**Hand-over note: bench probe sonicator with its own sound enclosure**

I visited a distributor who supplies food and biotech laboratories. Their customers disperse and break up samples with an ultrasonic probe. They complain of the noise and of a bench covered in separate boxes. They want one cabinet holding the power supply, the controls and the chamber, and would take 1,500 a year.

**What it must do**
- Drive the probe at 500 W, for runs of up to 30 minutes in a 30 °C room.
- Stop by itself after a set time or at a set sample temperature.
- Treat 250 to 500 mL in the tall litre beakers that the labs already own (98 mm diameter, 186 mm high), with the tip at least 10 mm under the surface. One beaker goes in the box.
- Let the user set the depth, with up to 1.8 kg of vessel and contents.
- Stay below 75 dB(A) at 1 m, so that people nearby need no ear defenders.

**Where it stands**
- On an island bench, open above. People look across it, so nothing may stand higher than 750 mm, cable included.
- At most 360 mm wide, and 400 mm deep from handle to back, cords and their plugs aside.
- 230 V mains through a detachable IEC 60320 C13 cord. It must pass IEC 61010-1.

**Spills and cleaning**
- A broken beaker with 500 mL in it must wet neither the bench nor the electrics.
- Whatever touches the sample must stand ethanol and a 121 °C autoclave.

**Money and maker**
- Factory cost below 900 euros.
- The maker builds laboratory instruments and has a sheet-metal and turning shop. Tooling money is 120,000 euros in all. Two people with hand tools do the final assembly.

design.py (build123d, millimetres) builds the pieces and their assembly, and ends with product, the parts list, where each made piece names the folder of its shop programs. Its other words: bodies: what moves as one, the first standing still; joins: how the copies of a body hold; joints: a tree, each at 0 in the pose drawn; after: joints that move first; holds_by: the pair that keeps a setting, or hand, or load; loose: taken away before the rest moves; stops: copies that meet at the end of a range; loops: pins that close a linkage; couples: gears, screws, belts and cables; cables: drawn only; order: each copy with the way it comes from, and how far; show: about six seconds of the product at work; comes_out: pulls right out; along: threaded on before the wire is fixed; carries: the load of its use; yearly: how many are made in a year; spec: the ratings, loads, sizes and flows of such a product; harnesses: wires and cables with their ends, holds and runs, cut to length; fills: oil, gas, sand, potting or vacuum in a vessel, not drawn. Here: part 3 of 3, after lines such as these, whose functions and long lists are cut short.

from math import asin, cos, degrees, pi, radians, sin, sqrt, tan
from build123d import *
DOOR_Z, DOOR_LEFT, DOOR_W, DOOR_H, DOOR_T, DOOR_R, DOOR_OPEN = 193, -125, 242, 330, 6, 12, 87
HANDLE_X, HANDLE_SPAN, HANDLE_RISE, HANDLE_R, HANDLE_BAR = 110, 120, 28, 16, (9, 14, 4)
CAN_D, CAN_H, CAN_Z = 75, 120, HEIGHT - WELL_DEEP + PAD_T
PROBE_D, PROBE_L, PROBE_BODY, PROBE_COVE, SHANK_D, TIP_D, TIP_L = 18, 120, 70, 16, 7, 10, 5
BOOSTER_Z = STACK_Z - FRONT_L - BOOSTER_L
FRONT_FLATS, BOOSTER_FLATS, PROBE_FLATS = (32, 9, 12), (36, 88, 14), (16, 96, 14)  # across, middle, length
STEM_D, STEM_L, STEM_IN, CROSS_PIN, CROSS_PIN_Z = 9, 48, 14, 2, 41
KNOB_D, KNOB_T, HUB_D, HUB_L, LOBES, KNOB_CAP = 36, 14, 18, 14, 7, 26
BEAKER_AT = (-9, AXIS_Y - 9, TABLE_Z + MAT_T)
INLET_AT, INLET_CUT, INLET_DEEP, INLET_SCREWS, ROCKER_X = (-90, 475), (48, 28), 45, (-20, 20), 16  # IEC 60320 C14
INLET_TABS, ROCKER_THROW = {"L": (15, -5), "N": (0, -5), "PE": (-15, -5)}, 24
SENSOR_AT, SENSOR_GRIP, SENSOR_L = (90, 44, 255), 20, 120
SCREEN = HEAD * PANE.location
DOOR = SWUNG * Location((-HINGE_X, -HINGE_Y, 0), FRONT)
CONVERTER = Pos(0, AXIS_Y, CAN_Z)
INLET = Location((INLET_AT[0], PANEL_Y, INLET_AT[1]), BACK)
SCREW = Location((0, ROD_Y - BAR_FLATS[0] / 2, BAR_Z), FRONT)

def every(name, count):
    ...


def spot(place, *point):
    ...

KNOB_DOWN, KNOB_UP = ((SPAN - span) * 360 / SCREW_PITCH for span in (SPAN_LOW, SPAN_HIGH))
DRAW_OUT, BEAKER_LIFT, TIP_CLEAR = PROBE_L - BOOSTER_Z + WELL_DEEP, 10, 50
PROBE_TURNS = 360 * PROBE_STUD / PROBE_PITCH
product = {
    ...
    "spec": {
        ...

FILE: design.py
        "acts": [
            {"act": "door", "joint": "door", "from": -DOOR_OPEN, "to": 20, "grip": "Handle-1", "at": spot(DOOR, HANDLE_X, 0, DOOR_T + HANDLE_RISE), "hold": "Shell-1",
             "by": every("Fixed leaf", 2), "curve": [[-DOOR_OPEN, 0], [0.5 - DOOR_OPEN, 5.9], [8 - DOOR_OPEN, 5.9], [15 - DOOR_OPEN, 1.5], [20, 1.5]], "source": "worked"},
            {"act": "lift the converter", "joint": "converter", "from": 0, "to": DRAW_OUT, "grip": "Can-1", "at": spot(CONVERTER, 0, 0, CAN_H - 45), "hold": "Head-1",
             "by": [], "curve": [[0, 0], [1, 14.2], [DRAW_OUT, 14.2]], "source": "worked"},
            {"act": "unscrew the probe with two spanners", "joint": "probe", "from": 0, "to": PROBE_TURNS, "grip": "Probe-1", "at": spot(CONVERTER, 0, 0, BOOSTER_Z - PROBE_L + PROBE_FLATS[1]),
             "hold": "Booster-1", "by": [["Probe-1", "Booster-1"], "spanner"], "curve": [[0, 25000], [15, 30], [PROBE_TURNS, 10]], "source": "another make's manual: 24.85 N m"},
            {"act": "lift the beaker off its mat", "joint": "beaker", "from": 0, "to": BEAKER_LIFT, "grip": "Beaker-1", "at": spot(Pos(*BEAKER_AT), 0, 0, 80), "hold": "Jack plate-2",
             "by": [], "curve": [[0, 0], [1, 8.6], [BEAKER_LIFT, 8.6]], "source": "worked"},
            {"act": "wind the jack up", "joint": "knob", "from": KNOB_DOWN, "to": KNOB_UP, "grip": "Knob-1", "at": spot(SCREW, 0, 0, STEM_L + KNOB_T / 2), "hold": "Jack plate-1",
             "by": [["Lead screw-1", "Nut bar-1"], ["Stem-1", "Thrust bar-1"], "thread friction under the load"], "curve": [[KNOB_DOWN, 190], [-3600, 90], [0, 45], [KNOB_UP, 16]], "source": "worked"},
            {"act": "lift the temperature sensor from its holder", "mate": "sensor rod 4 mm", "grip": "Temperature sensor-1",
             "at": spot(Pos(*SENSOR_AT), 0, 0, SENSOR_GRIP / 2), "hold": "Shell-1", "by": [["Sensor clip-1", "Sensor holder-1"]], "curve": [[0, 0], [1, 0.6], [15, 0.6], [21, 0.15]], "source": "estimated from usual rim clips"},
            {"act": "key press on the mains switch", "joint": "switch", "from": 0, "to": ROCKER_THROW, "grip": "Rocker-1", "at": spot(INLET, ROCKER_X, -6, 7.5), "hold": "Shell-1",
             "by": [["Rocker-1", "Mains inlet-1"]], "curve": [[0, 0], [8, 4], [14, -1], [ROCKER_THROW, 0]], "source": "estimated from usual rocker switches"},
            {"act": "key press on the touch screen", "mate": "finger", "grip": "Screen-1", "at": spot(SCREEN), "hold": "Head-1", "by": ["touch film"], "curve": [[0, 0], [0.1, 1]], "source": "estimated from usual touch films"},
        ],
    },
}
